Hi, we need a small quadcopter for people who write obstacle avoidance software. University labs and robotics teams buy from our dealers, and they lose weeks building an aircraft before they can test a line of code. Ours should arrive assembled and wired, so that they add only a battery and a radio receiver. It has to hold its place indoors as well as out, in dry conditions. They'll land it on gym mats, so keep everything but the landing gear 15 mm off the floor.

The main electronics are settled: a forward-looking depth camera, 109 x 24 x 18 mm; a 10 W computer board, 66 x 56.5 mm; an autopilot, 85 x 44 x 12.4 mm; and a GPS puck with a compass, 50 mm across. The power board must keep the 45 mm square hole pattern that our customers' own boards use. Batteries are four-cell, 14.8 V (16.8 V full), up to 105 mm long and 300 g, with an XT60 plug. They give 1,380 W in a burst and no more. People yank that plug, so reckon with 50 N both ways. To suit the labs' flight cages, stay within 420 x 420 mm with the propellers turning, and 210 mm high. Keep it under 1.4 kg with the battery, with thrust of at least 2.5 times its weight.

We'd build 300 a year. Dealers want to sell it at about €1,200, so the frame parts that we make ourselves, circuit boards aside, must stay under €60 a set. We're a small drone workshop: two people do all the assembly, and there's money for one small mould at most. Dealers also do the repairs, so a broken arm has to be swapped with hand tools and no soldering.

# The design

**What the frame has to carry**

At the 1.4 kg limit each rotor hovers at 1.4 x 9.81 / 4 = 3.4 N, and 2.5 times the weight asks for 8.6 N. I expect about 9.3 N per rotor at 14.8 V and up to 12 N on a full battery; both are estimates to be tested. The frame is sized for 13 N at every motor. Four rotors then push a 1.21 kg aircraft at about 4.4 g, so a 300 g battery presses on its plate with 13 N. The battery plug adds 50 N up or down, at one point.

**Propellers that fit the cage and clear the body**

The motors stand 189 mm apart lengthwise and 215 mm across, a diagonal of 286 mm. With 152 mm propellers the swept outline is 341 x 367 mm. That leaves 63 mm between the discs across the nose and tail, where the mast and the receiver's tray are.

A 127 mm propeller has 30% less disc area and needs about 20% more ideal power for the same lift. A 178 mm one still fits the cage, but its tips would pass 93 - 2.35 - 89 = 1.7 mm from the waists of the body's standoffs. The 152 mm size leaves nearly 15 mm.

**Computer below, battery on top**

The nose sensors hang 41.5 mm below the main plate in any case, so the legs must be longer still. The computer uses the same height, with its fan drawing air from below and its ports open on the right. Stacked above the autopilot, it would raise the battery by 41 mm, and the puck with it to 225 mm, over the limit. Side by side, the two need at least 44 + 56.5 = 100.5 mm, between standoffs that are 96 mm apart lengthwise and 54 mm across.

From the top down come the battery plate, autopilot, power board, main plate, carrier board, computer and fan. The 35 mm standoffs leave 6.6 mm over the autopilot's ports for its looms.

**A frame of laminate sheet**

Carbon laminate is about six times as stiff as phenolic, but costs several times as much. At €60 a set I take phenolic. It also insulates, which helps because the flight circuit has no fuse. Arms are 5 mm thick and the other plates 2 mm, all routed from sheet. Inside corners that must seat square are drilled out.

An arm bends most at its standoff hole, 93 mm from the motor: 13 x 93 = 1,210 N mm on a section of 12.8 x 5 mm is 23 MPa, and about twice that at the hole's edge, against roughly 100 MPa for the material. The stress in the 2 mm main plate between the arms' roots has still to be worked out. In the arm, stiffness is the weaker side. At 8 GPa the arm's own bending lets the motor rise about 2.6 mm at 13 N, and the main plate's bending adds to that. A 4 mm arm alone would give 5 mm.

Four separate arms beat a one-piece cross: a dealer replaces a strip 130 x 20 mm, and the sheet is used better. Each arm is held by the standoff's screw and by a root screw 16 mm further in, so that it can't swing.

**Legs that clamp the arm**

Two leg plates hook over each arm's tabs and are joined by three turned aluminium standoffs. These are 15.9 mm long against a 16 mm arm, so the screws pull the plates onto the arm. Legs under the motors give the widest stance and leave the ground sensors a clear view.

The three motor leads, 2.3 mm high in their sleeve, must pass under the upper standoff, which lies only 1.7 mm above the arm. A groove 1.2 mm deep lets them through with 0.6 mm to spare.

The foot is the one moulded piece: TPU, 1,200 a year, a simple shape in a small mould.

**Motors within the battery's burst**

Each propeller sits directly on a 2207 motor of 1,750 rpm/V, with two 4 x 9 x 4 mm bearings. That constant gives 0.0055 N m/A, so 18 A yields 0.10 N m. Hover should need about 0.03 N m. Bought 20 A controllers lie on the arms.

Left at their 30 A burst, four controllers would draw 120 A, beyond both the battery and the XT60's 100 A burst rating. At 20 A each, with 2 A for the electronics, it would be 82 A, or 1,378 W at 16.8 V, which leaves no margin for the setting's error. Their supply limit is therefore set to 18 A: 4 x 18 + 2 = 74 A, or 1,243 W. The 10% less power costs about 7% of the thrust.

**Keeping an unfused circuit away from metal**

The power board keeps the 45 mm square, on nylon posts. The steel screws in those posts end 3 mm below the board and 6 mm above it. Its underside lies 2 mm over the arms, and soldered tails are trimmed to 1.5 mm. The computer's branch has its own 2 A fuse.

**Camera, ground sensors and compass**

A rangefinder and an optical flow sensor look down from a housing under the camera, for holding position indoors. Camera and housing share one bracket, hung on two screws. The puck stands on an 8 mm solid rod, 63.5 mm above the battery plate, to get its compass away from the heavy currents. Slit clamps let the puck be turned to its heading and then fixed.

**Pieces without a mould**

At 300 a year the computer case, camera bracket and sensor housing are filament-printed in PETG. The XT60 holder and both mast clamps are nylon powder prints, since they have undercuts, thin lips and slits. The heat sink is a sawn length of comb profile with about 8,500 mm² of surface. At 40 W/m²K, 10 W warms it by 29 K.

**Leads near the blades**

The phase leads are kept down by the leg standoffs, and the controllers by cloth tape. The GPS lead is tied at the mast's foot and under the top plate, and the camera's lead is taped under the front right arm. Between ties, each span is shorter than the way over a blade's tip. The user's receiver goes on the slotted tail, below the discs.

**Assembly and a broken arm**

Arms, root screws and standoffs go on the main plate first, then the posts. Power board, controllers, motors and XT60 are soldered and tested on the bench, then laid in as one harness. Legs follow, then the computer stack from below, the nose, the deck, the autopilot, the top plate, the puck and last the propellers.

To change an arm, the dealer takes off the leg, the motor and the tape, and cuts the cable ties at the top plate. Then that plate, the arm's standoff and the autopilot, which sits on reclosable pads, come off. The root screw comes out through openings in the deck and, at the rear, the power board. Nothing is unsoldered.

**Check against the brief**

- Swept size 420 x 420 mm, height 210 mm: met, 341 x 367 and 184 mm.
- 1.4 kg with battery: met, 911 g + 300 g = 1.21 kg.
- Thrust 2.5 times the weight: to be tested; the estimate is 37 N against 11.9 N, or 3.1.
- 1,380 W: to be tested; the controllers' setting of 18 A gives 1,243 W at 16.8 V, which leaves 137 W for its error.
- 15 mm off the floor: met, 21 mm under the rangefinder.
- Battery of 105 mm and 300 g: met, on a 114 mm plate, with the GPS lead laid in front of the battery.
- Settled electronics and 45 mm pattern: met, with room for the camera of 109 x 24 x 18 mm, computer of 66 x 56.5 mm, autopilot of 84.8 x 44 x 12.4 mm and 50 mm puck, and posts on a 45 mm square.
- 50 N on the plug: to be tested, on the holder and on the plate's edge, once the stress in its 7.7 mm strip beside the strap slot is worked out.
- Holding position indoors, and outdoors by GPS: to be tested.
- Arm swap without soldering: met, though the rear right root screw also needs the receiver's plug untied.
- Assembled and wired, 300 a year by two people: the bench harness and single mould serve it; hours not costed, to be timed on a first aircraft.
- €60 a set: not costed. Phenolic sheet, printed pieces and a single mould serve it, but quotes for every frame part, with the mould's share, must be added up.

Weak spots: the arms and the main plate are flexible, so their vibration needs a flight test. The press nuts' hold in laminate is unproven, and so are the legs in a hard landing: a pull-out test and a drop test must settle them. The battery circuit is unfused, so a short is stopped only by pulling the plug. Quadcopters of this size usually fly without a main fuse, since one that opened in the air would drop them. The instructions therefore call for a current-limited supply at the first power-up after assembly and after every repair, set to 3 A, since the electronics draw 2 A. The motors are unsealed, which suits dry use only. The front discs come down to about 27 degrees above the camera's axis, so a wide view may catch blade tips in its upper corners. That must be checked against the camera's field of view; if they show, the bracket has to carry the camera further forward.

Open points:

- Thrust and battery power at the 18 A limit: they hold up the release until they are measured.
- The other tests and sums named above: the release waits for these too.

design.py (build123d, millimetres) builds the pieces and their assembly, and ends with product, the parts list, where each made piece names the folder of its shop programs. Its other words: bodies: what moves as one, the first standing still; joins: how the copies of a body hold; joints: a tree, each at 0 in the pose drawn; flexible: thin and springy; cables: drawn only; order: each copy with the way it comes from, and how far; show: about six seconds of the product at work; in_place: wound, tied or threaded where it sits; carries: the load of its use; yearly: how many are made in a year; spec: the ratings, loads, sizes and flows of such a product; drives: what moves each axis; tools: tool points with their payload; balances: it walks, flies, swims or balances. Part 1 of 3:

FILE: design.py
import functools
import math

from build123d import *


UP = (Align.CENTER, Align.CENTER, Align.MIN)
CUT = Mode.SUBTRACT
SIDES = (-1, 1)
CORNERS = ((-1, -1), (-1, 1), (1, 1), (1, -1))  # front left, front right, rear right, rear left
M3_HOLE, M25_HOLE = 3.2, 2.7
CLINCH_HOLE, INSERT_HOLE = 4.2, 4  # M3 press nut, M3 heat-set insert
PCB_T, BRIDGE_H = 1.6, 0.2
PINCH = 0.02  # a side, where a bought plug or pin is pressed home

# Rotor layout
WHEELBASE, DIAGONAL = 286, 48.7  # the diagonal's angle to the long axis
MOTOR_X, MOTOR_Y = WHEELBASE / 2 * math.cos(math.radians(DIAGONAL)), WHEELBASE / 2 * math.sin(math.radians(DIAGONAL))
ARM_ANGLE = 60
HEADINGS = (180 + ARM_ANGLE, 180 - ARM_ANGLE, ARM_ANGLE, -ARM_ANGLE)
BLADE_ANGLES = (111, 111, 42, 79)
ROTORS = ("front left", "front right", "rear right", "rear left")
SPIN = (-1, 1, -1, 1)  # +1: anticlockwise from above

# Main plate
PLATE_Z, PLATE_T, PLATE_W, NOSE_X, TAIL_X, NOSE_R, TAIL_R = 62.5, 2, 63, -80, 97, 6, 4
TRAY_SLOT_X, TRAY_SLOT_L, TRAY_SLOT_W, TRAY_SLOT_YS = 82.4, 17.8, 2.5, (-23.5, -10.6, 0, 10.6, 23.5)
CROSS_SLOT_X, CROSS_SLOT_L, SLOT_W = 65, 32.6, 3
TAIL_WINDOW = ((46.5, -5, 1.5), (51.5, -13.5, 1.5), (55.5, -13.5, 1.5), (55.5, 13.5, 1.5), (51.5, 13.5, 1.5), (46.5, 5, 1.5))
NOSE_WINDOW_X, NOSE_WINDOW_L, NOSE_WINDOW_W = -50.5, 9, 10  # cable way

# Arm: x outward from the motor axis
ARM_Z, ARM_T, ARM_W = PLATE_Z + PLATE_T, 5, 16
ARM_TOP = ARM_Z + ARM_T
ARM_TIP, PAD_END, PAD_START, PAD_TAPER = 16, 12.5, -9.5, -14
TAB_X, TAB_L, TAB_PLAY = -24.5, 6.2, 0.1
ARM_POST = -93
ARM_SCREW, ARM_ROOT, ROOT_BEVEL, COUNTERSINK = -109, -114, 4, 6.8  # root of the arm
DRIVER_WAY = 7.4  # notches in deck and power board, through which a root screw comes out
GROOVE_L, GROOVE_W, GROOVE_DEPTH = 18, 7, 1.2  # takes the motor's leads under the leg's standoff
MOTOR_PCD, SHAFT_RELIEF = 16, 6.5
TAB_ENDS = (TAB_X - TAB_L / 2, TAB_X + TAB_L / 2)
ARM_RELIEF, LEG_RELIEF = 2, 1.6  # drilled at the inside corners of tabs and slots
ARM_RELIEFS = [(x, s * ARM_W / 2) for x in (*TAB_ENDS, PAD_END) for s in SIDES]

# Leg: x as on the arm, y above the floor
LEG_T, LEG_BAR = 2, 6.5
LEG_SPAN = ARM_W - 0.1  # the standoffs are short, so that the plates clamp the arm
LEG_INNER, LEG_TOP, LEG_SHOULDER, LEG_WAIST, LEG_HOOK = -31, 77, 52, 38.5, 73.7
BAY_INNER, BAY_OUTER, BAY_FLOOR, HOOK_X = -18.5, 7.4, 56.5, 8
FOOT_X, FOOT_R, FOOT_H, TOE_R, LEG_VEE = 0.5, 5.5, 9.5, 4.7, 17
LEG_SCREWS = ((TAB_X, 73.7), (9.8, 54.2), (FOOT_X, FOOT_R))
SLOT_ENDS, NOTCH_END = (TAB_ENDS[0] - TAB_PLAY / 2, TAB_ENDS[1] + TAB_PLAY / 2), PAD_END + TAB_PLAY / 2
SLOT_LOW, SLOT_HIGH = ARM_Z - TAB_PLAY / 2, ARM_TOP + TAB_PLAY / 2
LEG_RELIEFS = [(x, y) for x in (*SLOT_ENDS, NOTCH_END) for y in (SLOT_LOW, SLOT_HIGH)]

# Standoffs, tapped M3
STANDOFF_D, STANDOFF_EDGE, THREAD_MOUTH, TAP_DRILL = 5, 0.3, 3.3, 2.5
FOOT_BORE, FOOT_DRAFT = 4.7, 0.5
POST_L, POST_D, POST_WAIST, POST_COLLAR, POST_RAMP, POST_THREAD, POST_DRILLED = 35, 5.5, 4.7, 7, 1, 7.5, 9.5

# Top plate, straps and battery connector
TOP_Z, TOP_L, TOP_W, TOP_R = ARM_TOP + POST_L, 114, 64, 8
TOP_FACE = TOP_Z + PLATE_T
HEX_X, HEX_Y, HEX_R, TOP_HOLE = 43, 12, 6.8, 5.5
STRAP_X, STRAP_Y, STRAP_W, STRAP_T, STRAP_SLOT, STITCH_X = 20, 20.5, 20, 1.4, 23, 8
STRAP_ARCH = ((23.2, 9), (23.8, 17), (19, 25.5), (9, 31), (-1, 32), (-11, 28.5), (-18.5, 20.5), (-21.5, 12))  # inside, above the plate
BUCKLE_BARS, BUCKLE_WIRE = ((-22.5, 4.5), (-24.8, 12.5)), 1.6
XT60_X, XT60_Y, HOLDER_TOP, HOLDER_H = 32, 37.5, 5.5, 11
STOP_T, STOP_REACH, STOP_L = 0.8, 0.6, 3  # a lip over each end of the connector's rim, which lies that far below the holder's top
XT60_TOP = HOLDER_TOP - STOP_T
XT60_L, XT60_W, XT60_H, XT60_BEVEL, XT60_PITCH = 15.6, 8.1, 11, 2.6, 7.2  # XT60 male
XT60_WALL, XT60_MOUTH, XT60_CUP, SHEATH_H = 0.9, 7.5, 3, 8
HOLDER_WALL, HOLDER_LIP, HOLDER_JAW, HOLDER_PLAY, HOLDER_BEVEL, JAW_REACH = 1.2, 4, 2.5, 0.2, 1.4, 5
HOLDER_GROOVE_ZS, HOLDER_GROOVE_L, HOLDER_GROOVE_W, HOLDER_GROOVE_DEPTH = (-2.8, 1.6), 11, 1.6, 0.4
HOLDER_EAR, EAR_T, FLANGE_T, FLANGE_H = 13, 2, 1.4, 1.5  # an ear for each tie, and the flange that keeps the tie on it
GRIP_X, GRIP_L, GRIP_TOP, GRIP_H, BARB = -1.4, 9, XT60_TOP - 7.7, 2.4, 0.5  # the connector's grip recess, and the holder's barb in it
KEY_L, KEY_DEPTH, KEY_R = 8, 2.2, 1.9  # the holder's key in the plate's edge
TIE_X, TIE_W, TIE_T = 11.7, 2.5, 1  # from the holder's middle
LOOM_X, LOOM_Y, LOOM_W, LOOM_H = 3, -26.8, 7, 10

# Motor 2207, from its foot
BELL_D, BELL_Z, BELL_RIM, BELL_TOP, SEAT_Z, SEAT_D, SHAFT_TOP = 28.6, 5.8, 16, 18, 19.2, 11, 32
STATOR_D, STATOR_H, STATOR_Z, TEETH, MAGNETS, AIR_GAP, MAGNET_T, YOKE_T = 22, 7, 7, 12, 14, 0.2, 1.6, 0.8
TUBE_D, TUBE_TOP, LOBE_R, LOBE_H, SPOKES = 10.6, 15.5, 2.8, 3, 5
BEARING_BORE, BEARING_D, BEARING_W, BEARING_ZS = 4, 9, 4, (3, 11.5)  # 684
COLLAR_R, COLLAR_TOP = 3.4, 16.3  # of the shaft
PHASE_D, PHASE_SLEEVE_T = 1.8, 0.25  # three 20 AWG leads side by side, in heat-shrink
PHASE_Z = PHASE_D / 2 + PHASE_SLEEVE_T - GROOVE_DEPTH
PHASE_WAY = ((TAB_X - 5, PHASE_Z), (TAB_X + 4, PHASE_Z), (-12.5, 4.2), (-TUBE_D / 2 - 1, 4.2))  # x and z, from the groove up to the motor
MAGNET_R = STATOR_D / 2 + AIR_GAP
YOKE_R = MAGNET_R + MAGNET_T

# Propeller 6 x 3 x 3. Rows: radius, leading and trailing edge across, their heights, thickness
HUB_D, HUB_FOOT, HUB_H, HUB_BORE, ROOT_BLEND, BLADES = 13.5, 11, 6, 5.1, 1.5, 3
BLADE = ((3.5, 3.8, -3.8, 3.3, 2.1, 3.2), (10, 6, -5.6, 4.9, 1.2, 2.5), (16, 7.4, -7.2, 6.4, 0.6, 2.1), (23, 8.2, -7.7, 7.3, 0.6, 1.8), (31, 8.6, -6.6, 7.4, 1.4, 1.5), (40, 8.7, -4.8, 7, 2.8, 1.3),
         (50, 8.2, -3.2, 6.2, 3.4, 1.1), (60, 6.8, -2.4, 5.2, 3.4, 0.9), (68, 4.9, -2.1, 4.2, 3, 0.7), (73, 3, -2.1, 3.5, 2.6, 0.55), (76, 0.8, -2.1, 2.9, 2.4, 0.4))
CAMBER, TRAILING_EDGE = 0.04, 0.25

# Speed controller and its wrap, on the arm
ESC_X, ESC_L, ESC_BOARD_L, ESC_W, ESC_H, ESC_FACE, WRAP_L, WRAP_T = -54, 28, 27, 14.6, 5, 2.6, 31, 0.5
CAMERA_LEAD_D, TAPE_DROP = 3.4, 3.9  # the camera's lead is taped under the rear edge of the front right arm
TAPED_Y, TAPED_Z = CAMERA_LEAD_D / 2 - ARM_W / 2 - WRAP_T, ARM_Z - WRAP_T - CAMERA_LEAD_D / 2

# Power board, deck and autopilot
POWER_PITCH, POWER_L, POWER_W, POWER_X, POWER_CORNER, LOW_POST, STUD_L, HIGH_POST = 45, 68, 50, 8.5, 2, 7, 6, 10
POWER_Z = ARM_Z + LOW_POST
POWER_T = 2  # six layers of heavy copper
POWER_TOP = POWER_Z + POWER_T
PIN_PITCH, HEADER_X, HEADER_Y, HEADER_ROWS, PIN_HOLE = 2.54, 8.9, 22.6, 3, 1
HEADERS = ((8, -1), (6, 1))  # pins in a row, side
# Every soldered joint lies beside the arms' roots, 7 above the main plate, and its tail is trimmed to 1.5
ESC_PADS = {-1: ((-21.5, 15.3), (-21.5, 9.8), (-14, 17)), 1: ((26.5, 15.2), (29, 21), (21, 15.5))}  # plus, minus, signal; front and rear
BATTERY_PAD_X, BATTERY_PAD_Y, TAP_PAD_X, TAP_PAD_Y = 30.5, 5.2, 37, 1.7
BATTERY_HOLE, ESC_HOLE, LEAD_HOLE = 4, 2, 1.2  # plated, for 12 AWG, 18 AWG, and a signal lead or two 26 AWG cores
CAP_X, CAP_D, CAP_L, CAP_LEG_X, CAP_PITCH, CAP_WIRE = 46, 8, 16, 41, 3.5, 0.8
SLEEVE_L, SLEEVE_T, SLEEVE_DROP, SLEEVE_R, SLEEVE_PITCH = 20, 0.6, 5.4, 3.2, 6  # the battery leads lie under the capacitor
SADDLE_X, SADDLE_L, SADDLE_W, SADDLE_T = 59.5, 7, 10, 8  # foam under the sleeve
CAP_Z = ARM_Z + SADDLE_T + SLEEVE_T + SLEEVE_R + SLEEVE_DROP
DECK_Z, DECK_L, DECK_W, DECK_T, DECK_R = POWER_TOP + HIGH_POST, 88, 54, PLATE_T, 7
PILOT_PAD_X, PILOT_PAD_L, PILOT_PAD_W, PILOT_PAD_T = 28, 12.5, 25, 2  # two pairs of reclosable pads: the autopilot lifts off the screws under it
PILOT_Z, PILOT_L, PILOT_W, PILOT_H, PILOT_LOW, PILOT_SEAM = DECK_Z + DECK_T + PILOT_PAD_T, 84.8, 44, 12.4, 10.4, 6.5
PILOT_PORTS = {"GPS1": (10, 0.5, -10), "TELEM1": (6, 6.5, -12), "TELEM2": (6, 12.5, -12), "PWM": (10, 18.5, -10), "POWER": (6, 24.5, -12), "TELEM3": (6, 33, -12), "GPS2": (6, 33, 8),
               "RC": (5, 37.8, -2)}  # pins, x, y
# The user's receiver is tied on the tail tray, through its slots, 24 under the blades. One turn of the coil reaches it, and the rest is tied to the deck again
RECEIVER_X, RECEIVER_Y, RECEIVER_PLUG_L, RECEIVER_PLUG_W, CORE_D = 43, 12, 14, 3 * PIN_PITCH, 1  # as shipped, its plug is tied on the deck's tongue
TONGUE_NECK, TONGUE_END, TONGUE_FLARE = 51, 54, 1.7  # the flare keeps the tie on
COIL_X, COIL_R, COIL_TURNS = 48.7, 5.3, 2  # the receiver lead's spare length, under the same tie
COIL_Z = DECK_Z + DECK_T + PIN_PITCH + CORE_D / 2 + COIL_R

# Latching connectors, JST GH
GH_PITCH, GH_DEPTH, GH_H, GH_PLUG_L, GH_PLUG_H, GH_MOUTH, GH_SETBACK = 1.25, 4.05, 4.25, 5.7, 3.2, 2.6, 0.6
POWER_SOCKETS = {"POWER1": (6, POWER_X - POWER_L / 2, 0, -90), "PWM": (10, -10, -POWER_W / 2, 0), "POWER2": (6, -10, POWER_W / 2, 180)}  # pins, x and y at the edge, turn

# Computer stack. The carrier hangs face down: its own y is the aircraft's -y
STACK_L, STACK_W, STACK_Y, STACK_SPACER = 56.4, 47.7, 1, 4
BUSH_HOLE, BUSH_D, BUSH_L, BUSH_FLANGE, BUSH_T = 3.6, 3.5, 1.6, 5.5, 0.5
STACK_POST_M = 2.5  # both threads, major diameter
STACK_POST_PITCH = 0.45  # thread pitch
STACK_POST_L = 10  # length of the hexagon, the height that it gives
STACK_POST_STUD = 6  # stud length
STACK_POST_AF = 5  # width across flats
STACK_POST_DEPTH = 5  # female thread depth
CARRIER_Z = PLATE_Z - STACK_SPACER
CARRIER_FRONT, CARRIER_REAR, CARRIER_W, CARRIER_R = -37, 43, 59, 3  # its plugs stand 1 out of the case
LINK_X, LINK_Y, RADIO_X, RADIO_Y, CARD_X, CARD_Y = -29, 11.4, 24.5, -13.2, 36.2, 12.6  # USB link to the computer, radio module, memory card
HOST_Y, JUMPER_X, JUMPER_Z, JUMPER_R, USB_CORE_D = 11.4, -34.8, 36.4, 1.4, 0.8  # the link's other socket lies across the stack; its 50 long jumper hangs in a loop before the computer
RADIO_FRONT, RADIO_REAR, RADIO_L, RADIO_BOARD, RADIO_H = -6.9, 7.4, 18, 0.8, 3.2  # ESP32-C3-WROOM-02U
RADIO_COAX, WIFI_COAX = (6, 4.4), (23, 14.5)  # antenna sockets on radio module and computer
UFL_D, UFL_BASE, UFL_FOOT, UFL_H, UFL_MATED, UFL_TAIL, UFL_LEAD_Z, COAX_D = 2, 2.6, 0.35, 1.25, 2.4, 3.5, 1.7, 1.13  # U.FL
FOLD_R, FOLD_Z = 4, 35.5  # the antenna leads' spare length, behind the computer
CARRIER_SOCKETS = {"USB1": (5, -18.1, CARRIER_W / 2, 180), "BRIDGE": (6, CARRIER_FRONT, -1.1, -90), "WIFI": (6, CARRIER_FRONT, -16.1, -90), "USB2": (5, -18.1, -CARRIER_W / 2, 0), "UART": (6, -1.4, -CARRIER_W / 2, 0),
                   "SPI": (7, 16.6, -CARRIER_W / 2, 0), "I2C": (6, CARRIER_REAR, -16.1, 90), "BATTERY": (4, CARRIER_REAR, -2.5, 90), "FAN": (2, -8.5, CARRIER_W / 2, 180), "LINK": (10, LINK_X, LINK_Y, -90)}
BUS_X, BUS_Y, BUS_L, BUS_W = 11.3, 22.8, 27.5, 4.6  # 100-pin stacking connector, 0.5 pitch
COMPUTER_Z, COMPUTER_L, COMPUTER_W = CARRIER_Z - PCB_T - STACK_POST_L - PCB_T, 66, 56.5
COMPUTER_PORTS = {"DC": (-17.8, 11, 9.6), "HDMI": (-0.3, 15, 5.7), "USB": (18.6, 13.2, 5.8)}  # x, width, height
BUTTON_X, BUTTON_D, BUTTON_WAY = -24.3, 1.4, 2.8  # the computer's power button, beside the jack
PORT_DEPTH, USB_DEPTH, USB_PLUG_L, CHIP, CHIP_H, THERMAL_PAD_T = 13, 9, 11.5, 17, 1.2, 1
SINK_W, SINK_BASE, FIN_H, FIN_T, FINS = 60, 3, 5, 1.2, 19  # stock comb profile 60 x 8
SINK_Y, SINK_L, SINK_GAP, SINK_SCREW_Y = -2, 34, 2, 11  # sawn to fit between posts and ports; it stands on spacers
FIN_PITCH = (SINK_W - FIN_T) / (FINS - 1)
SINK_SCREW_XS = (-5.5 * FIN_PITCH, 7.5 * FIN_PITCH)  # between two fins

# Computer case, from its underside
CASE_Z, CASE_FRONT, CASE_REAR, CASE_W, CASE_WALL, CASE_FLOOR, CASE_EDGE = 31.5, -38.5, 44.5, 62, 1.8, 3, 1.5
CASE_BEVEL, CASE_RIM, CASE_RECESS = 2, 2.5, 1
THIN_WALL, PORT_PLAY = 1.2, 0.2  # round the carrier and over the computer's ports, so that plugs go fully home
RIM_GAP = 0.4  # under the main plate, so that the screws clamp the bosses
CASE_H = PLATE_Z - CASE_Z - RIM_GAP
BOSS_D, BOSS_BORE, BOSS_SEAT, CASE_POST = 7, 5.2, 2, 10
SILL_DROP = 1.6  # each window's sill falls away under the plug's latch
WINDOW_PLAY, FRONT_ROOM = 0.4, 2.5  # beside a socket
SCOOP_W, SCOOP_H = 14, 8  # for a fingertip at the memory card
SIDE_VENT_X, SIDE_VENT_Z, SIDE_VENT_L, SIDE_VENT_H = 16.2, 9.3, 19.4, 3.6
FLOOR_VENTS, FLOOR_VENT_Y, FLOOR_VENT_L = ((-33.8, 4), (37.2, 7)), 9.6, 16.2  # x, width
FIN_WINDOW_X, FIN_WINDOW_L, FIN_WINDOW_W = 28, 7, 34
SMA_X, SMA_Z, SMA_D, SMA_HOLE, SMA_AF, SMA_TAIL = 38.5, 40, 6.35, 6.6, 8, 7  # SMA, 1/4-36
ELBOW_OUT, WHIP_D, WHIP_L, WHIP_DROOPS = 17.5, 7.8, 29, (17, 28)
STICK_L, STICK_W, STICK_T, STICK_SEAM, STICK_BEVEL = 30.5, 17.4, 7.4, -1, 2.6
STICK = ((0, 7.2, -3.2, 3.2), (8, 8.3, -STICK_T / 2, STICK_T / 2), (16, STICK_W / 2, -STICK_T / 2, STICK_T / 2), (24, 8.3, -3.2, 3.2), (28.5, 7.5, -2.5, 2.5), (STICK_L, 5.5, -1.7, 1.3))  # rows: length, half width, underside, top
FAN_S, FAN_T, FAN_P, FAN_BORE, FAN_HUB, FAN_DIMPLE, FAN_BLADES, FAN_EAR = 50, 10, 40, 47.2, 24, 1.2, 7, 7

# Depth camera and its bracket, from the middle of the camera's back
CAMERA_X, CAMERA_Z, CAMERA_L, CAMERA_H, CAMERA_D, CAMERA_R, CAMERA_WALL = -67.5, 47, 109, 24, 18, 8, 1.2
CAMERA_EYES, PROJECTOR_Y, CAMERA_PORT_X = (-42, 12.5, 33), 22.5, -7
CAMERA_SCREWS = ((-50, 0), (48, -7.5), (48, 7.5))
BRACKET_T, HANGER_X, HANGER_Y, HANGER_D, HANGER_H, GUSSET_L, GUSSET_Y, GUSSET_T, SHELF_T = 3, 4.5, 23.3, 8, 8, 20, 20.5, 2.5, 3
POD_X, POD_L, POD_W, POD_H, POD_WALL, POD_SCREW_Y, POD_BOSS, POD_PILOT = 4, 85, 22, 6.5, 1.6, 37.5, 6.5, 1.7
POD_Z = CAMERA_Z - CAMERA_H / 2 - POD_H
BARREL_YS, BARREL_D, BARREL_OUT, HOOD_H = (-24, -5.5), 17.5, 7.5, 3.5
END_SLOT_W, END_SLOT_H, END_SLOT_Z, END_SLOT_DEPTH = 3.5, 1, 3.5, 1.5
RANGE_L, RANGE_W, RANGE_R, POCKET_PLAY = 37, 18.4, 5, 0.4  # the rangefinder's body
FLOW_X, FLOW_Y, FLOW_LENS, FLOW_SEAT, FLOW_L, FLOW_W = -2.3, 24.7, 6, 3, 14, 11
SHELF_SLOT_X, SHELF_SLOT_YS, SHELF_SLOT_W = 9, (-12, 15), 5  # open to the rear: a lead is laid in with its plug on

# Mast and GPS
MAST_X, MAST_D, MAST_L, MAST_BORE = -63.7, 8, 100, 8.2
FOOT_PITCH, FOOT_EAR, FOOT_T, FOOT_SOCKET_H, FOOT_CLAMP_Z = 20, 3.7, 2.5, 16, 13
SOCKET_D, NECK_D, CLAMP_X, CLAMP_W, CLAMP_D, SLIT = 11.6, 10.6, -7.9, 8, 5.8, 2
HEAD_DEPTH, HEAD_H, HEAD_D, HEAD_T, HEAD_CLAMP_Z, BAND_H = 21.5, 24, 34, 1.7, 7, 8
MAST_Z = ARM_Z + FOOT_T
HEAD_Z = MAST_Z + MAST_L - HEAD_DEPTH
GPS_PAD_D, GPS_PAD_T = 32, 0.5
GPS_LEAD_D, EYE_W, EYE_GAP, EYE_T = 4.2, 3, 1.2, 1  # the lead's spare loop is tied twice, through an eye on the mast's foot and one under the top plate
FOOT_EYE_Z, MOUNT_X, MOUNT_S, MOUNT_T = 12, -50.5, 12.5, 1
GPS_Z, GPS_D, GPS_H, GPS_SEAM, GPS_LEAD_Z, GPS_LAMP_X, GPS_KEY_ANGLE = HEAD_Z + HEAD_H + GPS_PAD_T, 50, 14.4, 3.2, 6.6, 15.6, 120

# Places
ARMS = [Pos(sx * MOTOR_X, sy * MOTOR_Y) * Rot(0, 0, heading) for (sx, sy), heading in zip(CORNERS, HEADINGS)]
MOTORS = [arm * Pos(0, 0, ARM_TOP) for arm in ARMS]
BELLS = [Pos(sx * MOTOR_X, sy * MOTOR_Y, ARM_TOP) * Rot(0, 0, angle) for (sx, sy), angle in zip(CORNERS, BLADE_ANGLES)]
POSTS = [tuple((arm * Pos(ARM_POST, 0)).position)[:2] for arm in ARMS]
ROOT_SCREWS = [tuple((arm * Pos(ARM_SCREW, 0)).position)[:2] for arm in ARMS]
MOTOR_HOLES = [(sx * MOTOR_PCD / math.sqrt(8), sy * MOTOR_PCD / math.sqrt(8)) for sx, sy in CORNERS]
POWER_HOLES = [(sx * POWER_PITCH / 2, sy * POWER_PITCH / 2) for sx, sy in CORNERS]
STACK_HOLES = [(sx * STACK_L / 2, STACK_Y + sy * STACK_W / 2) for sx, sy in CORNERS]
FAN_HOLES = [(sx * FAN_P / 2, sy * FAN_P / 2) for sx, sy in CORNERS]
FOOT_HOLES = [(sx * FOOT_PITCH / 2, sy * FOOT_PITCH / 2) for sx, sy in CORNERS]
SINK_HOLES = [(x, s * SINK_SCREW_Y) for x in SINK_SCREW_XS for s in SIDES]
FLIP = Rot(180, 0, 0)
CARRIER = Pos(0, 0, CARRIER_Z) * FLIP
CAMERA = Pos(CAMERA_X, 0, CAMERA_Z)
POD = Pos(CAMERA_X + POD_X, 0, POD_Z)
XT60 = Pos(XT60_X, XT60_Y, TOP_FACE)
GPS = Pos(MAST_X, 0, GPS_Z)
GPS_EYES = [Pos(MOUNT_X, 0, TOP_Z - MOUNT_T) * FLIP, Pos(MAST_X + SOCKET_D / 2, 0, ARM_Z + FOOT_EYE_Z) * Rot(0, 90, 0)]  # z from the eye's floor toward the lead
RADIO = CARRIER * Pos(RADIO_X, RADIO_Y, PCB_T)
COAX_SOCKETS = [Pos(*WIFI_COAX, COMPUTER_Z + PCB_T), RADIO * Pos(*RADIO_COAX, RADIO_BOARD)]
PILOT = Pos(0, 0, PILOT_Z)
PORT_FACE = Plane((0, CASE_W / 2 - THIN_WALL - PORT_PLAY, 0), (1, 0, 0), (0, -1, 0))
SMAS = [Pos(SMA_X, s * CASE_W / 2, SMA_Z) * Rot(0, -droop, 0) * Rot(-s * 90, 0, 0) for s, droop in zip(SIDES, WHIP_DROOPS)]  # z out of the wall
SOCKETS = {name: (pins, face * Pos(x, y) * Rot(0, 0, turn) * Pos(0, GH_SETBACK)) for face, table in (
    (CARRIER * Pos(0, 0, PCB_T), CARRIER_SOCKETS), (Pos(0, 0, POWER_TOP), POWER_SOCKETS), (Pos(0, 0, COMPUTER_Z + PCB_T), {"HOST": (10, LINK_X, HOST_Y, -90)})) for name, (pins, x, y, turn) in table.items()}
PLUGS = {name: (SOCKETS[name][0], SOCKETS[name][1] * Pos(0, GH_MOUTH, GH_H / 2)) for name in ("BRIDGE", "WIFI", "USB2", "BATTERY", "FAN", "LINK", "HOST", "POWER1", "PWM")}
PLUGS |= {f"pilot {name}": (pins, PILOT * Pos(x, y, PILOT_LOW - GH_PLUG_L + 0.5) * Rot(0, 0, 90) * Rot(-90, 0, 0)) for name, (pins, x, y) in PILOT_PORTS.items()}


def outline(corners):
    """A polygon whose corners (x, y, radius) are rounded."""
    with BuildSketch() as sketch:
        Polygon(*[corner[:2] for corner in corners], align=None)
        for x, y, radius in corners:
            if radius:
                fillet(sketch.vertices().sort_by_distance((x, y, 0))[0], radius)
    face = sketch.face()
    return Sketch([face if face.normal_at().Z > 0 else -face])


def block(x0, x1, y0, y1, z0, z1, mode=Mode.ADD):
    """A box between its six faces, in the part that is being built."""
    with Locations(((x0 + x1) / 2, (y0 + y1) / 2, (z0 + z1) / 2)):
        Box(abs(x1 - x0), abs(y1 - y0), abs(z1 - z0), mode=mode)


def disc(d, z0, z1, mode=Mode.ADD, at=((0, 0),)):
    """Upright cylinders between two heights, in the part that is being built."""
    with Locations(*[(x, y, (z0 + z1) / 2) for x, y in at]):
        Cylinder(d / 2, abs(z1 - z0), mode=mode)


def bridged_counterbores(hole, bore, seat, at):
    """Counterbores in a printed underside, in the part that is being built."""
    disc(bore, 0, seat, CUT, at)
    span = math.sqrt(bore ** 2 - hole ** 2) - 0.1
    for x, y in at:  # each roof is bridged as a slot, then as a square
        block(x - span / 2, x + span / 2, y - hole / 2, y + hole / 2, seat, seat + BRIDGE_H, CUT)
        block(x - hole / 2, x + hole / 2, y - hole / 2, y + hole / 2, seat, seat + 2 * BRIDGE_H, CUT)


def notches(width, z0, z1, at, heading=0):
    """Round-ended notches that run from these places out to a plate's edge, in the part that is being built."""
    disc(width, z0, z1, CUT, at)
    with Locations(*[Pos(x, y, z0) * Rot(0, 0, heading) for x, y in at]):
        Box(2 * width, width, z1 - z0, align=(Align.MIN, Align.CENTER, Align.MIN), mode=CUT)


def tie_eye(place):
    """A bridge for a cable tie over a face, in the part that is being built; the tie runs along x."""
    with Locations(place * Pos(0, 0, -0.8)):
        Box(GPS_LEAD_D, 2 * EYE_W, 0.8 + EYE_GAP + EYE_T, align=UP)
    with Locations(place):
        Box(GPS_LEAD_D, EYE_W, EYE_GAP, align=UP, mode=CUT)


def coax_socket(x, y, z):
    """A U.FL socket on a board's face, in the part that is being built."""
    block(x - UFL_BASE / 2, x + UFL_BASE / 2, y - UFL_BASE / 2, y + UFL_BASE / 2, z, z + UFL_FOOT)
    disc(UFL_D, z, z + UFL_H, at=[(x, y)])


def half_section(*points):
    """The half section (radius, z) of a round piece."""
    return Plane.XZ * outline([(*point, 0)[:3] for point in points])




def arm_outline():
    side, pad = ARM_W / 2, ARM_W / 2 + LEG_T
    tab0, tab1 = TAB_ENDS
    half = [(ARM_ROOT, side - ROOT_BEVEL, 2), (ARM_ROOT + ROOT_BEVEL, side, 2), (tab0, side, 0), (tab0, pad, 0), (tab1, pad, 0), (tab1, side, 0),
            (PAD_TAPER, side, 3), (PAD_START, pad, 1), (PAD_END, pad, 0), (PAD_END, side, 0), (ARM_TIP, side, 0)]
    return outline([(x, -y, r) for x, y, r in half] + half[::-1])


def groove_outline():
    return outline([(TAB_X + sx * GROOVE_L / 2, sy * GROOVE_W / 2, 1.5) for sx, sy in CORNERS])


def make_arm():
    with BuildPart() as arm:
        extrude(arm_outline(), ARM_T)
        disc(ARM_RELIEF, 0, ARM_T, CUT, ARM_RELIEFS)
        disc(M3_HOLE, 0, ARM_T, CUT, [*MOTOR_HOLES, (ARM_POST, 0)])
        disc(SHAFT_RELIEF, 0, ARM_T, CUT)
        extrude(Plane.XY.offset(ARM_T) * groove_outline(), -GROOVE_DEPTH, mode=CUT)
        with Locations((ARM_SCREW, 0, ARM_T)):
            CounterSinkHole(M3_HOLE / 2, COUNTERSINK / 2, counter_sink_angle=90)
    return arm.part


def vee(radius):
    """The leg's V, drawn round the foot screw at this distance: the height of its point, and its flanks' slope."""
    return FOOT_R - radius / math.sin(math.radians(LEG_VEE)), math.tan(math.radians(LEG_VEE))


def leg_outline():
    point, slope = vee(TOE_R)
    inner, _ = vee(TOE_R - LEG_BAR)
    window_top, window_x = BAY_FLOOR - LEG_BAR, ARM_TIP - LEG_BAR
    with BuildSketch() as leg:
        add(outline([(FOOT_X, point, TOE_R), (ARM_TIP, point + (ARM_TIP - FOOT_X) / slope, 6), (ARM_TIP, LEG_HOOK, 3), (HOOK_X, LEG_HOOK, 1.5), (HOOK_X, SLOT_HIGH, 0.5),
                     (NOTCH_END, SLOT_HIGH, 0), (NOTCH_END, SLOT_LOW, 0), (BAY_OUTER, SLOT_LOW, 0.5), (BAY_OUTER, BAY_FLOOR, 2.5), (BAY_INNER, BAY_FLOOR, 2.5), (BAY_INNER, LEG_TOP, 3),
                     (LEG_INNER, LEG_TOP, 3), (LEG_INNER, LEG_SHOULDER, 4), (FOOT_X - (LEG_WAIST - point) * slope, LEG_WAIST, 5)]))
        add(outline([(FOOT_X, inner, 2), (window_x, inner + (window_x - FOOT_X) / slope, 4), (window_x, window_top, 2), (FOOT_X - (window_top - inner) * slope, window_top, 2)]), mode=CUT)
        with Locations((TAB_X, ARM_Z + ARM_T / 2)):
            Rectangle(TAB_L + TAB_PLAY, ARM_T + TAB_PLAY, mode=CUT)
    return leg.sketch


def make_leg_plate():
    with BuildPart() as leg:
        extrude(leg_outline(), LEG_T)
        disc(LEG_RELIEF, 0, LEG_T, CUT, LEG_RELIEFS)
        disc(M3_HOLE, 0, LEG_T, CUT, LEG_SCREWS)
    return leg.part


def make_foot():
    point, slope = vee(FOOT_R)
    half = (FOOT_H - point) * slope
    with BuildPart() as foot:
        extrude(outline([(0, point - FOOT_R, FOOT_R), (half, FOOT_H - FOOT_R, 2.5), (-half, FOOT_H - FOOT_R, 2.5)]), LEG_SPAN, taper=FOOT_DRAFT)
        disc(FOOT_BORE, 0, LEG_SPAN, CUT)  # stretched over the standoff's knurl
        chamfer(foot.edges().filter_by(lambda edge: edge.is_closed), STANDOFF_EDGE)
    return foot.part


def make_leg_standoff():
    with BuildPart() as standoff:  # its knurl is rolled on the lathe and drawn plain
        disc(STANDOFF_D, 0, LEG_SPAN)
        chamfer(standoff.edges().filter_by(GeomType.CIRCLE), STANDOFF_EDGE)
        disc(3, 0, LEG_SPAN, CUT)  # M3 through
        chamfer(standoff.edges().filter_by(GeomType.CIRCLE).sort_by(SortBy.RADIUS)[:2], (THREAD_MOUTH - 3) / 2)
    return standoff.part


def post_profile():
    """The body standoff's outside (radius, z), from its lower end."""
    r, waist, edge = POST_D / 2, POST_WAIST / 2, STANDOFF_EDGE
    low = [(r - edge, 0), (r, edge), (r, POST_COLLAR), (waist, POST_COLLAR + POST_RAMP)]
    return low + [(radius, POST_L - z) for radius, z in low[::-1]]


def make_body_standoff():
    mouth, drill = THREAD_MOUTH / 2, TAP_DRILL / 2
    with BuildPart() as standoff:
        revolve(half_section((0, 0), *post_profile(), (0, POST_L)), Axis.Z)
        hole = [(0, 0), (mouth, 0), (1.5, mouth - 1.5), (1.5, POST_THREAD), (drill, POST_THREAD), (drill, POST_DRILLED), (0, POST_DRILLED + 0.6 * drill)]  # M3 in both ends
        revolve(half_section(*hole), Axis.Z, mode=CUT)
        revolve(half_section(*[(r, POST_L - z) for r, z in hole]), Axis.Z, mode=CUT)
    return standoff.part


def make_main_plate():
    side = PLATE_W / 2
    with BuildPart() as plate:
        extrude(outline([(NOSE_X, -side, NOSE_R), (TAIL_X, -side, TAIL_R), (TAIL_X, side, TAIL_R), (NOSE_X, side, NOSE_R)]), PLATE_T)
        with BuildSketch():
            with Locations(*[(TRAY_SLOT_X, y) for y in TRAY_SLOT_YS]):
                SlotOverall(TRAY_SLOT_L, TRAY_SLOT_W)
            with Locations((CROSS_SLOT_X, 0)):
                SlotOverall(CROSS_SLOT_L, SLOT_W, rotation=90)
            with Locations((NOSE_WINDOW_X, 0)):
                RectangleRounded(NOSE_WINDOW_L, NOSE_WINDOW_W, 2)
            add(outline(TAIL_WINDOW))
        extrude(amount=PLATE_T, mode=CUT)
        disc(M3_HOLE, 0, PLATE_T, CUT, [*POSTS, *POWER_HOLES, *[(MAST_X + x, y) for x, y in FOOT_HOLES], *[(CAMERA_X + HANGER_X, s * HANGER_Y) for s in SIDES]])
        disc(BUSH_HOLE, 0, PLATE_T, CUT, STACK_HOLES)
        disc(CLINCH_HOLE, 0, PLATE_T, CUT, ROOT_SCREWS)
    return plate.part


def make_top_plate():
    with BuildPart() as plate:
        with BuildSketch():
            RectangleRounded(TOP_L, TOP_W, TOP_R)
        extrude(amount=PLATE_T)
        with BuildSketch() as sketch:
            with GridLocations(2 * HEX_X, 2 * HEX_Y, 2, 2):
                RegularPolygon(HEX_R, 6)
            fillet(sketch.vertices(), 1)
            with GridLocations(2 * STRAP_X, 2 * STRAP_Y, 2, 2):
                RectangleRounded(STRAP_SLOT, SLOT_W, 1)
            with Locations((XT60_X, TOP_W / 2)):
                RectangleRounded(KEY_L + HOLDER_PLAY, 2 * KEY_DEPTH + HOLDER_PLAY, KEY_R + HOLDER_PLAY / 2)
        extrude(amount=PLATE_T, mode=CUT)
        disc(TOP_HOLE, 0, PLATE_T, CUT, [(s * STRAP_X, 0) for s in SIDES])
        disc(M3_HOLE, 0, PLATE_T, CUT, POSTS)
    return plate.part


def make_deck():
    end, side, neck = DECK_L / 2, DECK_W / 2, RECEIVER_PLUG_W / 2
    flank = [(end, neck, 2), (TONGUE_NECK, neck, 2), (TONGUE_END, neck + TONGUE_FLARE, 0.5)]
    tongue = [(x, RECEIVER_Y + s * y, radius) for s in SIDES for x, y, radius in flank[::-s]]
    with BuildPart() as deck:
        extrude(outline([(-end, -side, DECK_R), (end, -side, DECK_R), *tongue, (end, side, DECK_R), (-end, side, DECK_R)]), DECK_T)
        notches(DRIVER_WAY, 0, DECK_T, ROOT_SCREWS[:2], 180)
        disc(DRIVER_WAY, 0, DECK_T, CUT, ROOT_SCREWS[2:3])
        notches(DRIVER_WAY, 0, DECK_T, ROOT_SCREWS[3:])
        with Locations(*[(x, y, DECK_T) for x, y in POWER_HOLES]):
            CounterSinkHole(M3_HOLE / 2, COUNTERSINK / 2, counter_sink_angle=90)
    return deck.part


def make_autopilot_pad():
    with BuildPart() as pad:  # one half of a pair; its mushroom heads are drawn plain
        Box(PILOT_PAD_L, PILOT_PAD_W, PILOT_PAD_T / 2, align=UP)
    return pad.part


# ---- Propellers


def blade_point(row, share, side):
    """A point of a blade section, at this share of the chord from its round nose: side 1 on its back, -1 on its face."""
    radius, lead, trail, lead_z, trail_z, thick = row
    half = 1.3 * (thick - TRAILING_EDGE / 3) * math.sqrt(share) * (1 - share) + TRAILING_EDGE / 2 * share
    middle = lead_z + (trail_z - lead_z) * share + 4 * CAMBER * (lead - trail) * share * (1 - share)
    return Vector(radius, lead + (trail - lead) * share, middle + side * half)


def blade_section(row):
    steps = [k / 5 for k in range(-5, 6)]
    skin = Edge.make_spline([blade_point(row, step ** 2, math.copysign(1, step)) for step in steps], parameters=steps)
    return Face(Wire([skin, Edge.make_line(skin @ 1, skin @ 0)]))


@functools.cache
def make_propeller_ccw():
    spare = 2  # the hub is faced to its height after the blades are blended into it
    with BuildPart() as blade:
        loft([blade_section(row) for row in BLADE])
    with BuildPart() as propeller:
        with BuildSketch(Plane.XZ.rotated((0, 0, 180 / BLADES))):
            with BuildLine():
                bowl = ThreePointArc((HUB_FOOT / 2 - spare / 2, -spare), (HUB_FOOT / 2, 0), (HUB_D / 2, HUB_H + spare))
                Polyline(bowl @ 1, (0, HUB_H + spare), (0, -spare), bowl @ 0)
            make_face()
        revolve(axis=Axis.Z)
        with PolarLocations(0, BLADES):
            add(blade.part)
        fillet(propeller.edges(Select.NEW).sort_by(SortBy.LENGTH)[-BLADES:], ROOT_BLEND)
        disc(HUB_D + 2 * ROOT_BLEND, -spare, 0, CUT)
        disc(HUB_D + 2 * ROOT_BLEND, HUB_H, HUB_H + spare, CUT)
        disc(HUB_BORE, 0, HUB_H, CUT)  # 5 mm motor shaft
    return propeller.part


def make_propeller_cw():
    with BuildPart() as propeller:
        add(make_propeller_ccw())
        mirror(about=Plane.XZ, mode=Mode.REPLACE)
    return propeller.part


# ---- Motor, 2207 outrunner


def make_motor_base():
    with BuildPart() as base:
        with BuildSketch() as foot:
            Circle(TUBE_D / 2 + 1.2)
            with PolarLocations(0, 2, 45, 180):
                SlotCenterToCenter(MOTOR_PCD, 2 * LOBE_R)
            fillet([v for v in foot.vertices() if math.hypot(v.X, v.Y) < MOTOR_PCD / 2 - 1], 1.5)
        extrude(amount=LOBE_H)
        disc(TUBE_D + 2, 0, LOBE_H + 1.2)
        disc(TUBE_D, 0, TUBE_TOP)
        disc(BEARING_D, 0, BEARING_ZS[0] + BEARING_W, CUT)
        disc(BEARING_D, BEARING_ZS[1], TUBE_TOP, CUT)
        disc(BEARING_D - 1.4, 0, TUBE_TOP, CUT)
        disc(3, 0, LOBE_H, CUT, MOTOR_HOLES)
    return base.part


def make_stator():
    with BuildPart() as stator:
        with BuildSketch(Plane.XY.offset(STATOR_Z)):
            Circle(STATOR_D / 2)
            Circle(STATOR_D / 2 - 0.7, mode=CUT)
            with PolarLocations(STATOR_D / 2, TEETH, 180 / TEETH):
                Rectangle(3, 1.3, mode=CUT)
            Circle(TUBE_D / 2 + 1)
            with PolarLocations(8.3, TEETH):
                Rectangle(4.6, 1.6)
            Circle(TUBE_D / 2, mode=CUT)
        extrude(amount=STATOR_H)
    return stator.part


def make_winding():
    middle = STATOR_Z + STATOR_H / 2
    with BuildPart() as coil:
        for radius, wide in ((6.5, 3.1), (10, 4.5)):
            with BuildSketch(Plane.YZ.offset(radius)):
                with Locations((0, middle)):
                    RectangleRounded(wide, STATOR_H + wide - 1.8, wide / 2 - 0.5)
        loft()
        block(6, 11, -0.8, 0.8, STATOR_Z, STATOR_Z + STATOR_H, CUT)
    with BuildPart() as winding:
        disc(17.6, STATOR_Z - 1.5, STATOR_Z - 0.4)  # the wires that link the coils
        disc(15.4, STATOR_Z - 1.5, STATOR_Z - 0.4, CUT)
        with PolarLocations(0, TEETH):
            add(coil.part)
    return winding.part


def make_motor_lead_sleeve():
    with BuildPart() as sleeve:
        with BuildLine() as way:
            FilletPolyline(*[(x, 0, z) for x, z in PHASE_WAY], radius=3 * PHASE_D)
        with BuildSketch(Plane.YZ.offset(PHASE_WAY[0][0])), Locations((0, PHASE_Z)):
            SlotCenterToCenter(2 * PHASE_D, PHASE_D + 2 * PHASE_SLEEVE_T)
            SlotCenterToCenter(2 * PHASE_D, PHASE_D, mode=CUT)
        sweep(path=way.wire())
    return sleeve.part


def make_bearing_outer():
    with BuildPart() as ring:
        disc(BEARING_D, 0, BEARING_W)
        disc(7.4, 0, BEARING_W, CUT)
        disc(7.4, 0.3, BEARING_W - 0.3)  # balls, cage and shields
        disc(5.7, 0, BEARING_W, CUT)
    return ring.part


def make_bearing_inner():
    with BuildPart() as ring:
        disc(5.6, 0, BEARING_W)
        disc(BEARING_BORE, 0, BEARING_W, CUT)
    return ring.part


def make_bell():
    rim, skirt = BELL_D / 2, YOKE_R + YOKE_T
    step = 360 / SPOKES
    with BuildPart() as bell:
        revolve(half_section((skirt, BELL_Z), (rim - 0.3, BELL_Z), (rim, BELL_Z + 0.3), (rim, BELL_RIM), (rim - 1.2, BELL_RIM + 1.1), (rim - 3.3, BELL_TOP), (SEAT_D / 2, BELL_TOP), (SEAT_D / 2, SEAT_Z),
                             (2.5 - PINCH / 2, SEAT_Z), (2.5 - PINCH / 2, COLLAR_TOP), (YOKE_R - 1, COLLAR_TOP), (YOKE_R, BELL_RIM - 1), (skirt, BELL_RIM - 1)), Axis.Z)
        with BuildSketch(Plane.XY.offset(BELL_RIM - 1)):  # windows between five spokes and the star of struts
            Circle(YOKE_R - 0.2)
            Circle(SEAT_D / 2 + 0.1, mode=CUT)
            with PolarLocations(rim / 2, SPOKES):
                Rectangle(rim, 1.3, mode=CUT)
            for k in range(SPOKES):
                start, end = Vector(YOKE_R + 0.3, 0).rotate(Axis.Z, k * step), Vector(10, 0).rotate(Axis.Z, (k + 1) * step)
                with Locations((start + end) / 2):
                    Rectangle((end - start).length, 1.1, rotation=math.degrees(math.atan2((end - start).Y, (end - start).X)), mode=CUT)
        extrude(amount=SEAT_Z, mode=CUT)
    return bell.part


def make_flux_ring():
    with BuildPart() as ring:
        disc(2 * (YOKE_R + YOKE_T), BELL_Z, BELL_RIM - 1)
        disc(2 * YOKE_R, BELL_Z, BELL_RIM - 1, CUT)
    return ring.part


def make_magnet():
    with BuildPart() as magnet:
        revolve(half_section((MAGNET_R, STATOR_Z), (YOKE_R, STATOR_Z), (YOKE_R, STATOR_Z + STATOR_H), (MAGNET_R, STATOR_Z + STATOR_H)), Axis.Z, 0.85 * 360 / MAGNETS)
    return magnet.part

def make_motor_shaft():
    low = BEARING_ZS[0]
    with BuildPart() as shaft:  # hollow; M5 above, M3 below; the nut clamps propeller and bell on the collar
        revolve(half_section((1.5, low), (BEARING_BORE / 2, low), (BEARING_BORE / 2, TUBE_TOP), (2.8, TUBE_TOP), (COLLAR_R, TUBE_TOP + 0.4), (COLLAR_R, COLLAR_TOP), (2.5, COLLAR_TOP),
                             (2.5, SHAFT_TOP - 0.4), (2.1, SHAFT_TOP), (1.1, SHAFT_TOP), (1.1, low + 5), (1.5, low + 5)), Axis.Z)
    return shaft.part


def make_propeller_nut():
    with BuildPart() as nut:
        with BuildSketch():
            RegularPolygon(4, 6, major_radius=False)
        extrude(amount=4.8)
        Cone(4 + 4.8 * 1.7, 4, 4.8, align=UP, mode=Mode.INTERSECT)
        revolve(half_section((0, 0), (5.6, 0), (5.6, 0.8), (3.9, 1.5), (3.9, 6.5, 0.9), (0, 6.5)), Axis.Z)
        disc(5, 0, 6.5, CUT)
    return nut.part


# ---- Speed controllers


def make_controller():
    low, face, top = 0.4, ESC_FACE, ESC_H - 0.4
    with BuildPart() as board:
        block(-ESC_BOARD_L / 2, ESC_BOARD_L / 2, -6.5, 6.5, face - 1.2, face)
        with Locations((2, 0, low)), GridLocations(6.5, 6, 3, 2):
            Box(5, 5, face - 1.2 - low, align=UP)  # six FETs
        block(-12.5, -8, -5.5, 5.5, low, face)  # supply bars
        block(-1, 3, -5.5, -1.5, face, face + 0.9)  # processor
        block(-1, 3, 1.5, 5.5, face, face + 0.9)  # gate driver
        with Locations((-5.5, 0, face)), GridLocations(0, 2.8, 1, 4):
            Box(3.2, 2.4, top - face, align=UP)  # capacitors
        for x, pitch in ((-11.2, 4), (11.2, 3.6)):
            with Locations((x, 0, face)), GridLocations(0, pitch, 1, 3):
                Box(4.4, 2.8, top - face, align=UP)  # soldered ends of the leads
    return board.part


def make_controller_sleeve():
    with BuildPart() as sleeve:
        with BuildSketch(Plane.YZ), Locations((0, ESC_H / 2)):
            RectangleRounded(ESC_W, ESC_H, 1.6)
            RectangleRounded(ESC_W - 0.8, ESC_H - 0.8, 1.2, mode=CUT)
        extrude(amount=ESC_L / 2, both=True)
        for s in SIDES:  # shrunk in over the board's ends, under the leads
            block(s * ESC_BOARD_L / 2, s * ESC_L / 2, 0.8 - ESC_W / 2, ESC_W / 2 - 0.8, 0.3, ESC_FACE - 0.6)
    return sleeve.part


def wrap_corners(grow):
    """The section round arm and controller, larger by grow."""
    side, top = ARM_W / 2 + grow, ESC_W / 2 + grow
    return [(-side, -ARM_T - grow, grow), (side, -ARM_T - grow, grow), (side, 0.5, 0), (top, ESC_H - 1.5, 0), (top, ESC_H + grow, 1.4 + grow), (-top, ESC_H + grow, 1.4 + grow), (-top, ESC_H - 1.5, 0), (-side, 0.5, 0)]


def make_wrap():
    with BuildPart() as wrap:
        extrude(Plane.YZ * outline(wrap_corners(WRAP_T)), WRAP_L / 2, both=True)
        extrude(Plane.YZ * outline(wrap_corners(0)), WRAP_L / 2, both=True, mode=CUT)
    return wrap.part


def make_camera_lead_tape():
    (y, z, _), *others = wrap_corners(WRAP_T)
    with BuildPart() as tape:  # a further turn over the wrap, which keeps the camera's lead out of the rotor
        with BuildSketch(Plane.YZ):
            drawn = outline([(y, z - TAPE_DROP, CAMERA_LEAD_D / 2), *others])
            offset(drawn, WRAP_T)
            add(drawn, mode=CUT)
        extrude(amount=WRAP_L / 2, both=True)
    return tape.part


# ---- Power board, connectors, autopilot


def header_holes(pins, side):
    return [(HEADER_X + (i - (pins - 1) / 2) * PIN_PITCH, side * (HEADER_Y - row * PIN_PITCH)) for i in range(pins) for row in range(HEADER_ROWS)]


def make_power_board():
    with BuildPart() as board:
        with BuildSketch(), Locations((POWER_X, 0)):
            RectangleRounded(POWER_L, POWER_W, POWER_CORNER)
        extrude(amount=POWER_T)
        notches(DRIVER_WAY, 0, POWER_T, ROOT_SCREWS[2:])
        disc(M3_HOLE, 0, POWER_T, CUT, POWER_HOLES)
        disc(BATTERY_HOLE, 0, POWER_T, CUT, [(BATTERY_PAD_X, s * BATTERY_PAD_Y) for s in SIDES])
        disc(ESC_HOLE, 0, POWER_T, CUT, [(x, sy * y) for sx, sy in CORNERS for x, y in ESC_PADS[sx][:2]])
        disc(LEAD_HOLE, 0, POWER_T, CUT, [(x, s * y) for s in SIDES for x, y in (ESC_PADS[-1][2], ESC_PADS[1][2], (TAP_PAD_X, TAP_PAD_Y))])
        disc(PIN_HOLE, 0, POWER_T, CUT, [hole for header in HEADERS for hole in header_holes(*header)] + [(CAP_LEG_X, s * CAP_PITCH / 2) for s in SIDES])
    return board.part


def make_header_bar(pins):
    with BuildPart() as bar:  # 2.54 pitch, right-angle; the pins point to +y
        with Locations((0, 2.5, PIN_PITCH * HEADER_ROWS / 2)):
            Box(pins * PIN_PITCH, 2.5, HEADER_ROWS * PIN_PITCH)
        with Locations(Plane.XZ.offset(-2.5)), Locations((0, PIN_PITCH * HEADER_ROWS / 2)), GridLocations(PIN_PITCH, PIN_PITCH, pins, HEADER_ROWS):
            Box(0.64 - PINCH, 0.64 - PINCH, 2.5, mode=CUT)
    return bar.part


def make_header_pins(pins):
    with BuildPart() as column:
        for row in range(HEADER_ROWS):
            y, z = -row * PIN_PITCH, (row + 0.5) * PIN_PITCH
            block(-0.32, 0.32, y - 0.32, y + 0.32, -2.8, z)
            block(-0.32, 0.32, y - 0.32, 9.8, z - 0.32, z + 0.32)
    with BuildPart() as header:
        with GridLocations(PIN_PITCH, 0, pins, 1):
            add(column.part)
    return header.part


def socket_width(pins):
    return (pins - 1) * GH_PITCH + 4.5


def plug_width(pins):
    return (pins - 1) * GH_PITCH + 2.5


def make_socket(pins):
    with BuildPart() as socket:  # the mouth looks to -y
        block(-socket_width(pins) / 2, socket_width(pins) / 2, 0, GH_DEPTH, 0, GH_H)
        block(-plug_width(pins) / 2, plug_width(pins) / 2, 0, GH_MOUTH, (GH_H - GH_PLUG_H) / 2, (GH_H + GH_PLUG_H) / 2, CUT)
    return socket.part


def make_plug(pins):
    with BuildPart() as plug:  # its nose on y = 0, its wires toward -y
        block(-plug_width(pins) / 2, plug_width(pins) / 2, -GH_PLUG_L, 0, -GH_PLUG_H / 2 - PINCH, GH_PLUG_H / 2 + PINCH)
        with Locations((0, -GH_PLUG_L, -0.4)), GridLocations(GH_PITCH, 0, pins, 1):
            Box(0.9, 2, 1.2, mode=CUT)
        block(-1.2, 1.2, -GH_PLUG_L, -GH_MOUTH - 0.8, 0, GH_H / 2)  # thumb latch
    return plug.part


def capacitor_leg(down_to):
    """A leg's way out of the capacitor and down to this height."""
    x = CAP_LEG_X - CAP_X
    with BuildLine() as leg:
        FilletPolyline((0, 0, -1), (x, 0, -1), (x, 0, down_to - CAP_Z), radius=1.5)
    return leg.wire()


def make_capacitor():
    with BuildPart() as leg:
        with BuildSketch(Plane.YZ), Locations((0, -1)):
            Circle(CAP_WIRE / 2)
        sweep(path=capacitor_leg(POWER_Z - 1))
    with BuildPart() as capacitor:
        Cylinder(CAP_D / 2, CAP_L, rotation=(0, 90, 0), align=UP)
        fillet(capacitor.edges().filter_by(GeomType.CIRCLE), 0.6)
        with GridLocations(0, CAP_PITCH, 1, 2):
            add(leg.part)
    return capacitor.part


def make_capacitor_leg_sleeve():
    with BuildPart() as sleeve:
        with BuildSketch(Plane.YZ), Locations((0, -1)):
            Circle(CAP_WIRE)
            Circle(CAP_WIRE / 2, mode=CUT)
        sweep(path=capacitor_leg(POWER_TOP))
    return sleeve.part


def make_capacitor_sleeve():
    def section(grow):
        with BuildSketch() as sketch:
            Circle(CAP_D / 2 + grow)
            with Locations((0, -SLEEVE_DROP)):
                SlotCenterToCenter(SLEEVE_PITCH, 2 * (SLEEVE_R + grow))
            Polygon((3.6 + grow, 1.7), (-3.6 - grow, 1.7), (-6 - grow, -4.3), (6 + grow, -4.3), align=None)
        return sketch.sketch

    with BuildPart() as sleeve:  # holds the capacitor and both battery leads
        extrude(Plane.YZ * section(SLEEVE_T), SLEEVE_L)
        extrude(Plane.YZ * section(0), SLEEVE_L, mode=CUT)
    return sleeve.part


def make_capacitor_saddle():
    with BuildPart() as saddle:  # carries capacitor and battery leads, so that the legs and the soldered joints don't
        with BuildSketch():
            RectangleRounded(SADDLE_L, SADDLE_W, 1)
        extrude(amount=SADDLE_T)
    return saddle.part


def make_autopilot_case():
    with BuildPart() as case:
        with BuildSketch():
            RectangleRounded(PILOT_L, PILOT_W, 3)
        extrude(amount=PILOT_SEAM)
        with BuildSketch(Plane.XY.offset(1.2)):
            RectangleRounded(PILOT_L - 2.4, PILOT_W - 2.4, 1.8)
        extrude(amount=PILOT_SEAM, mode=CUT)
        block(-28.4, -14.6, PILOT_W / 2 - 2, PILOT_W / 2, 2.4, 5.6, CUT)  # debug port
        with BuildSketch(Plane.XZ.offset(-PILOT_W / 2)), Locations((0, 4)):
            SlotOverall(9.4, 3.6)  # USB-C
        extrude(amount=2, mode=CUT)
    return case.part


def make_autopilot_cover():
    with BuildPart() as cover:
        with BuildSketch(Plane.XY.offset(PILOT_SEAM)):
            RectangleRounded(PILOT_L, PILOT_W, 3)
        extrude(amount=PILOT_H - PILOT_SEAM)
        extrude(Plane.XZ * outline([(-9, PILOT_H, 0), (-3, PILOT_LOW, 0), (PILOT_L, PILOT_LOW, 0), (PILOT_L, PILOT_H, 0)]), PILOT_W, both=True, mode=CUT)
        block(-41.2, -9, -20.8, 20.8, PILOT_SEAM, PILOT_H - 1.2, CUT)
        block(-9, 41.2, -20.8, 20.8, PILOT_SEAM, PILOT_LOW - 1.2, CUT)
        for pins, x, y in PILOT_PORTS.values():
            block(x - GH_H / 2 - 0.2, x + GH_H / 2 + 0.2, y - plug_width(pins) / 2 - 0.4, y + plug_width(pins) / 2 + 0.4, PILOT_SEAM, PILOT_H, CUT)
        for x in (-30, -26, -22, -18, 24, 30):  # grip grooves
            for s in SIDES:
                block(x - 0.3, x + 0.3, s * (PILOT_W / 2 - 0.4), s * PILOT_W / 2, PILOT_SEAM, PILOT_H, CUT)
    return cover.part


def make_autopilot_board():
    floor = PILOT_LOW - GH_PLUG_L + 0.5
    with BuildPart() as board:
        block(-40, 40, -20.8, 20.8, 1.2, 2.4)
        block(-2, 12, 2, 16, 2.4, 3.8)  # flight processor
        block(16, 23, 8, 15, 2.4, 3.8)  # input and output processor
        block(-36, -14, -11, 11, 2.4, 5.4)  # damping foam
        block(-34, -16, -9, 9, 5.4, 9.4)  # heated inertial sensors
        block(-28, -15, 16.5, PILOT_W / 2 - 0.4, 2.4, 5.4)
        with BuildSketch(Plane.XZ.offset(-PILOT_W / 2)), Locations((0, 4)):
            SlotOverall(9, 3.3)
            SlotOverall(8.3, 2.5, mode=CUT)
            Rectangle(6.7, 0.7)
        extrude(amount=6)
        block(-4.5, 4.5, 15.5, 16.5, 2.4, 5.6)
        for pins, x, y in PILOT_PORTS.values():
            block(x - GH_H / 2, x + GH_H / 2, y - socket_width(pins) / 2, y + socket_width(pins) / 2, 2.4, floor + GH_MOUTH)
            block(x - GH_PLUG_H / 2, x + GH_PLUG_H / 2, y - plug_width(pins) / 2, y + plug_width(pins) / 2, floor, floor + GH_MOUTH, CUT)
    return board.part


def make_receiver_plug():
    with BuildPart() as plug:  # three-pin servo plug, keyed by its bevels; its wires leave toward +x
        with BuildSketch(Plane.YZ) as section:
            Rectangle(RECEIVER_PLUG_W, PIN_PITCH, align=(Align.CENTER, Align.MIN))
            chamfer(section.vertices().group_by(Axis.Y)[-1], 0.6)
        extrude(amount=RECEIVER_PLUG_L)
        with Locations((0, 0, PIN_PITCH / 2)), GridLocations(0, PIN_PITCH, 1, 3):
            Box(12, 0.9, 0.9, mode=CUT)
    return plug.part


def make_hex_standoff(d, length, flats, depth, stud=0):
    with BuildPart() as standoff:
        with BuildSketch():
            RegularPolygon(flats / 2, 6, major_radius=False, rotation=30)
        extrude(amount=length)
        disc(d, 0, depth, CUT)
        if stud:
            disc(d, length, length + stud)
    return standoff.part


# ---- Battery connector and straps, from the top plate's face


def xt60_outline(grow):
    x, y, bevel = XT60_L / 2 + grow, XT60_W / 2 + grow, XT60_BEVEL + 0.58 * grow
    return outline([(-x, -y, 0.5), (x - bevel, -y, 0.5), (x, bevel - y, 0.5), (x, y - bevel, 0.5), (x - bevel, y, 0.5), (-x, y, 0.5)])


def make_xt60_housing():
    with BuildPart() as housing:
        extrude(Plane.XY.offset(XT60_TOP) * xt60_outline(0), -XT60_H)
        extrude(Plane.XY.offset(XT60_TOP) * xt60_outline(-XT60_WALL), -XT60_MOUTH, mode=CUT)
        disc(3.5, XT60_TOP - XT60_H, XT60_TOP, CUT, [(s * XT60_PITCH / 2, 0) for s in SIDES])
        for s in SIDES:
            block(GRIP_X - GRIP_L / 2, GRIP_X + GRIP_L / 2, s * (XT60_W / 2 - BARB - HOLDER_PLAY), s * XT60_W / 2, GRIP_TOP - GRIP_H, GRIP_TOP, CUT)
    return housing.part


def make_xt60_pin():
    with BuildPart() as pin:
        disc(3.5, XT60_TOP - XT60_H - XT60_CUP, XT60_TOP - 0.5)
        fillet(pin.edges().sort_by(Axis.Z)[-1], 0.8)
        block(-0.25, 0.25, -2, 2, XT60_TOP - 6, XT60_TOP, CUT)
        block(-2, 2, -0.25, 0.25, XT60_TOP - 6, XT60_TOP, CUT)
    return pin.part


def make_xt60_sheath():
    top = XT60_TOP - XT60_H
    with BuildPart() as sheath:  # a clip-on cover, flush with the housing, which carries no load
        extrude(Plane.XY.offset(top) * xt60_outline(0), -SHEATH_H)
        chamfer(sheath.edges().group_by(Axis.Z)[0], 0.4)
        disc(4.6, top - SHEATH_H, top, CUT, [(s * XT60_PITCH / 2, 0) for s in SIDES])
    return sheath.part
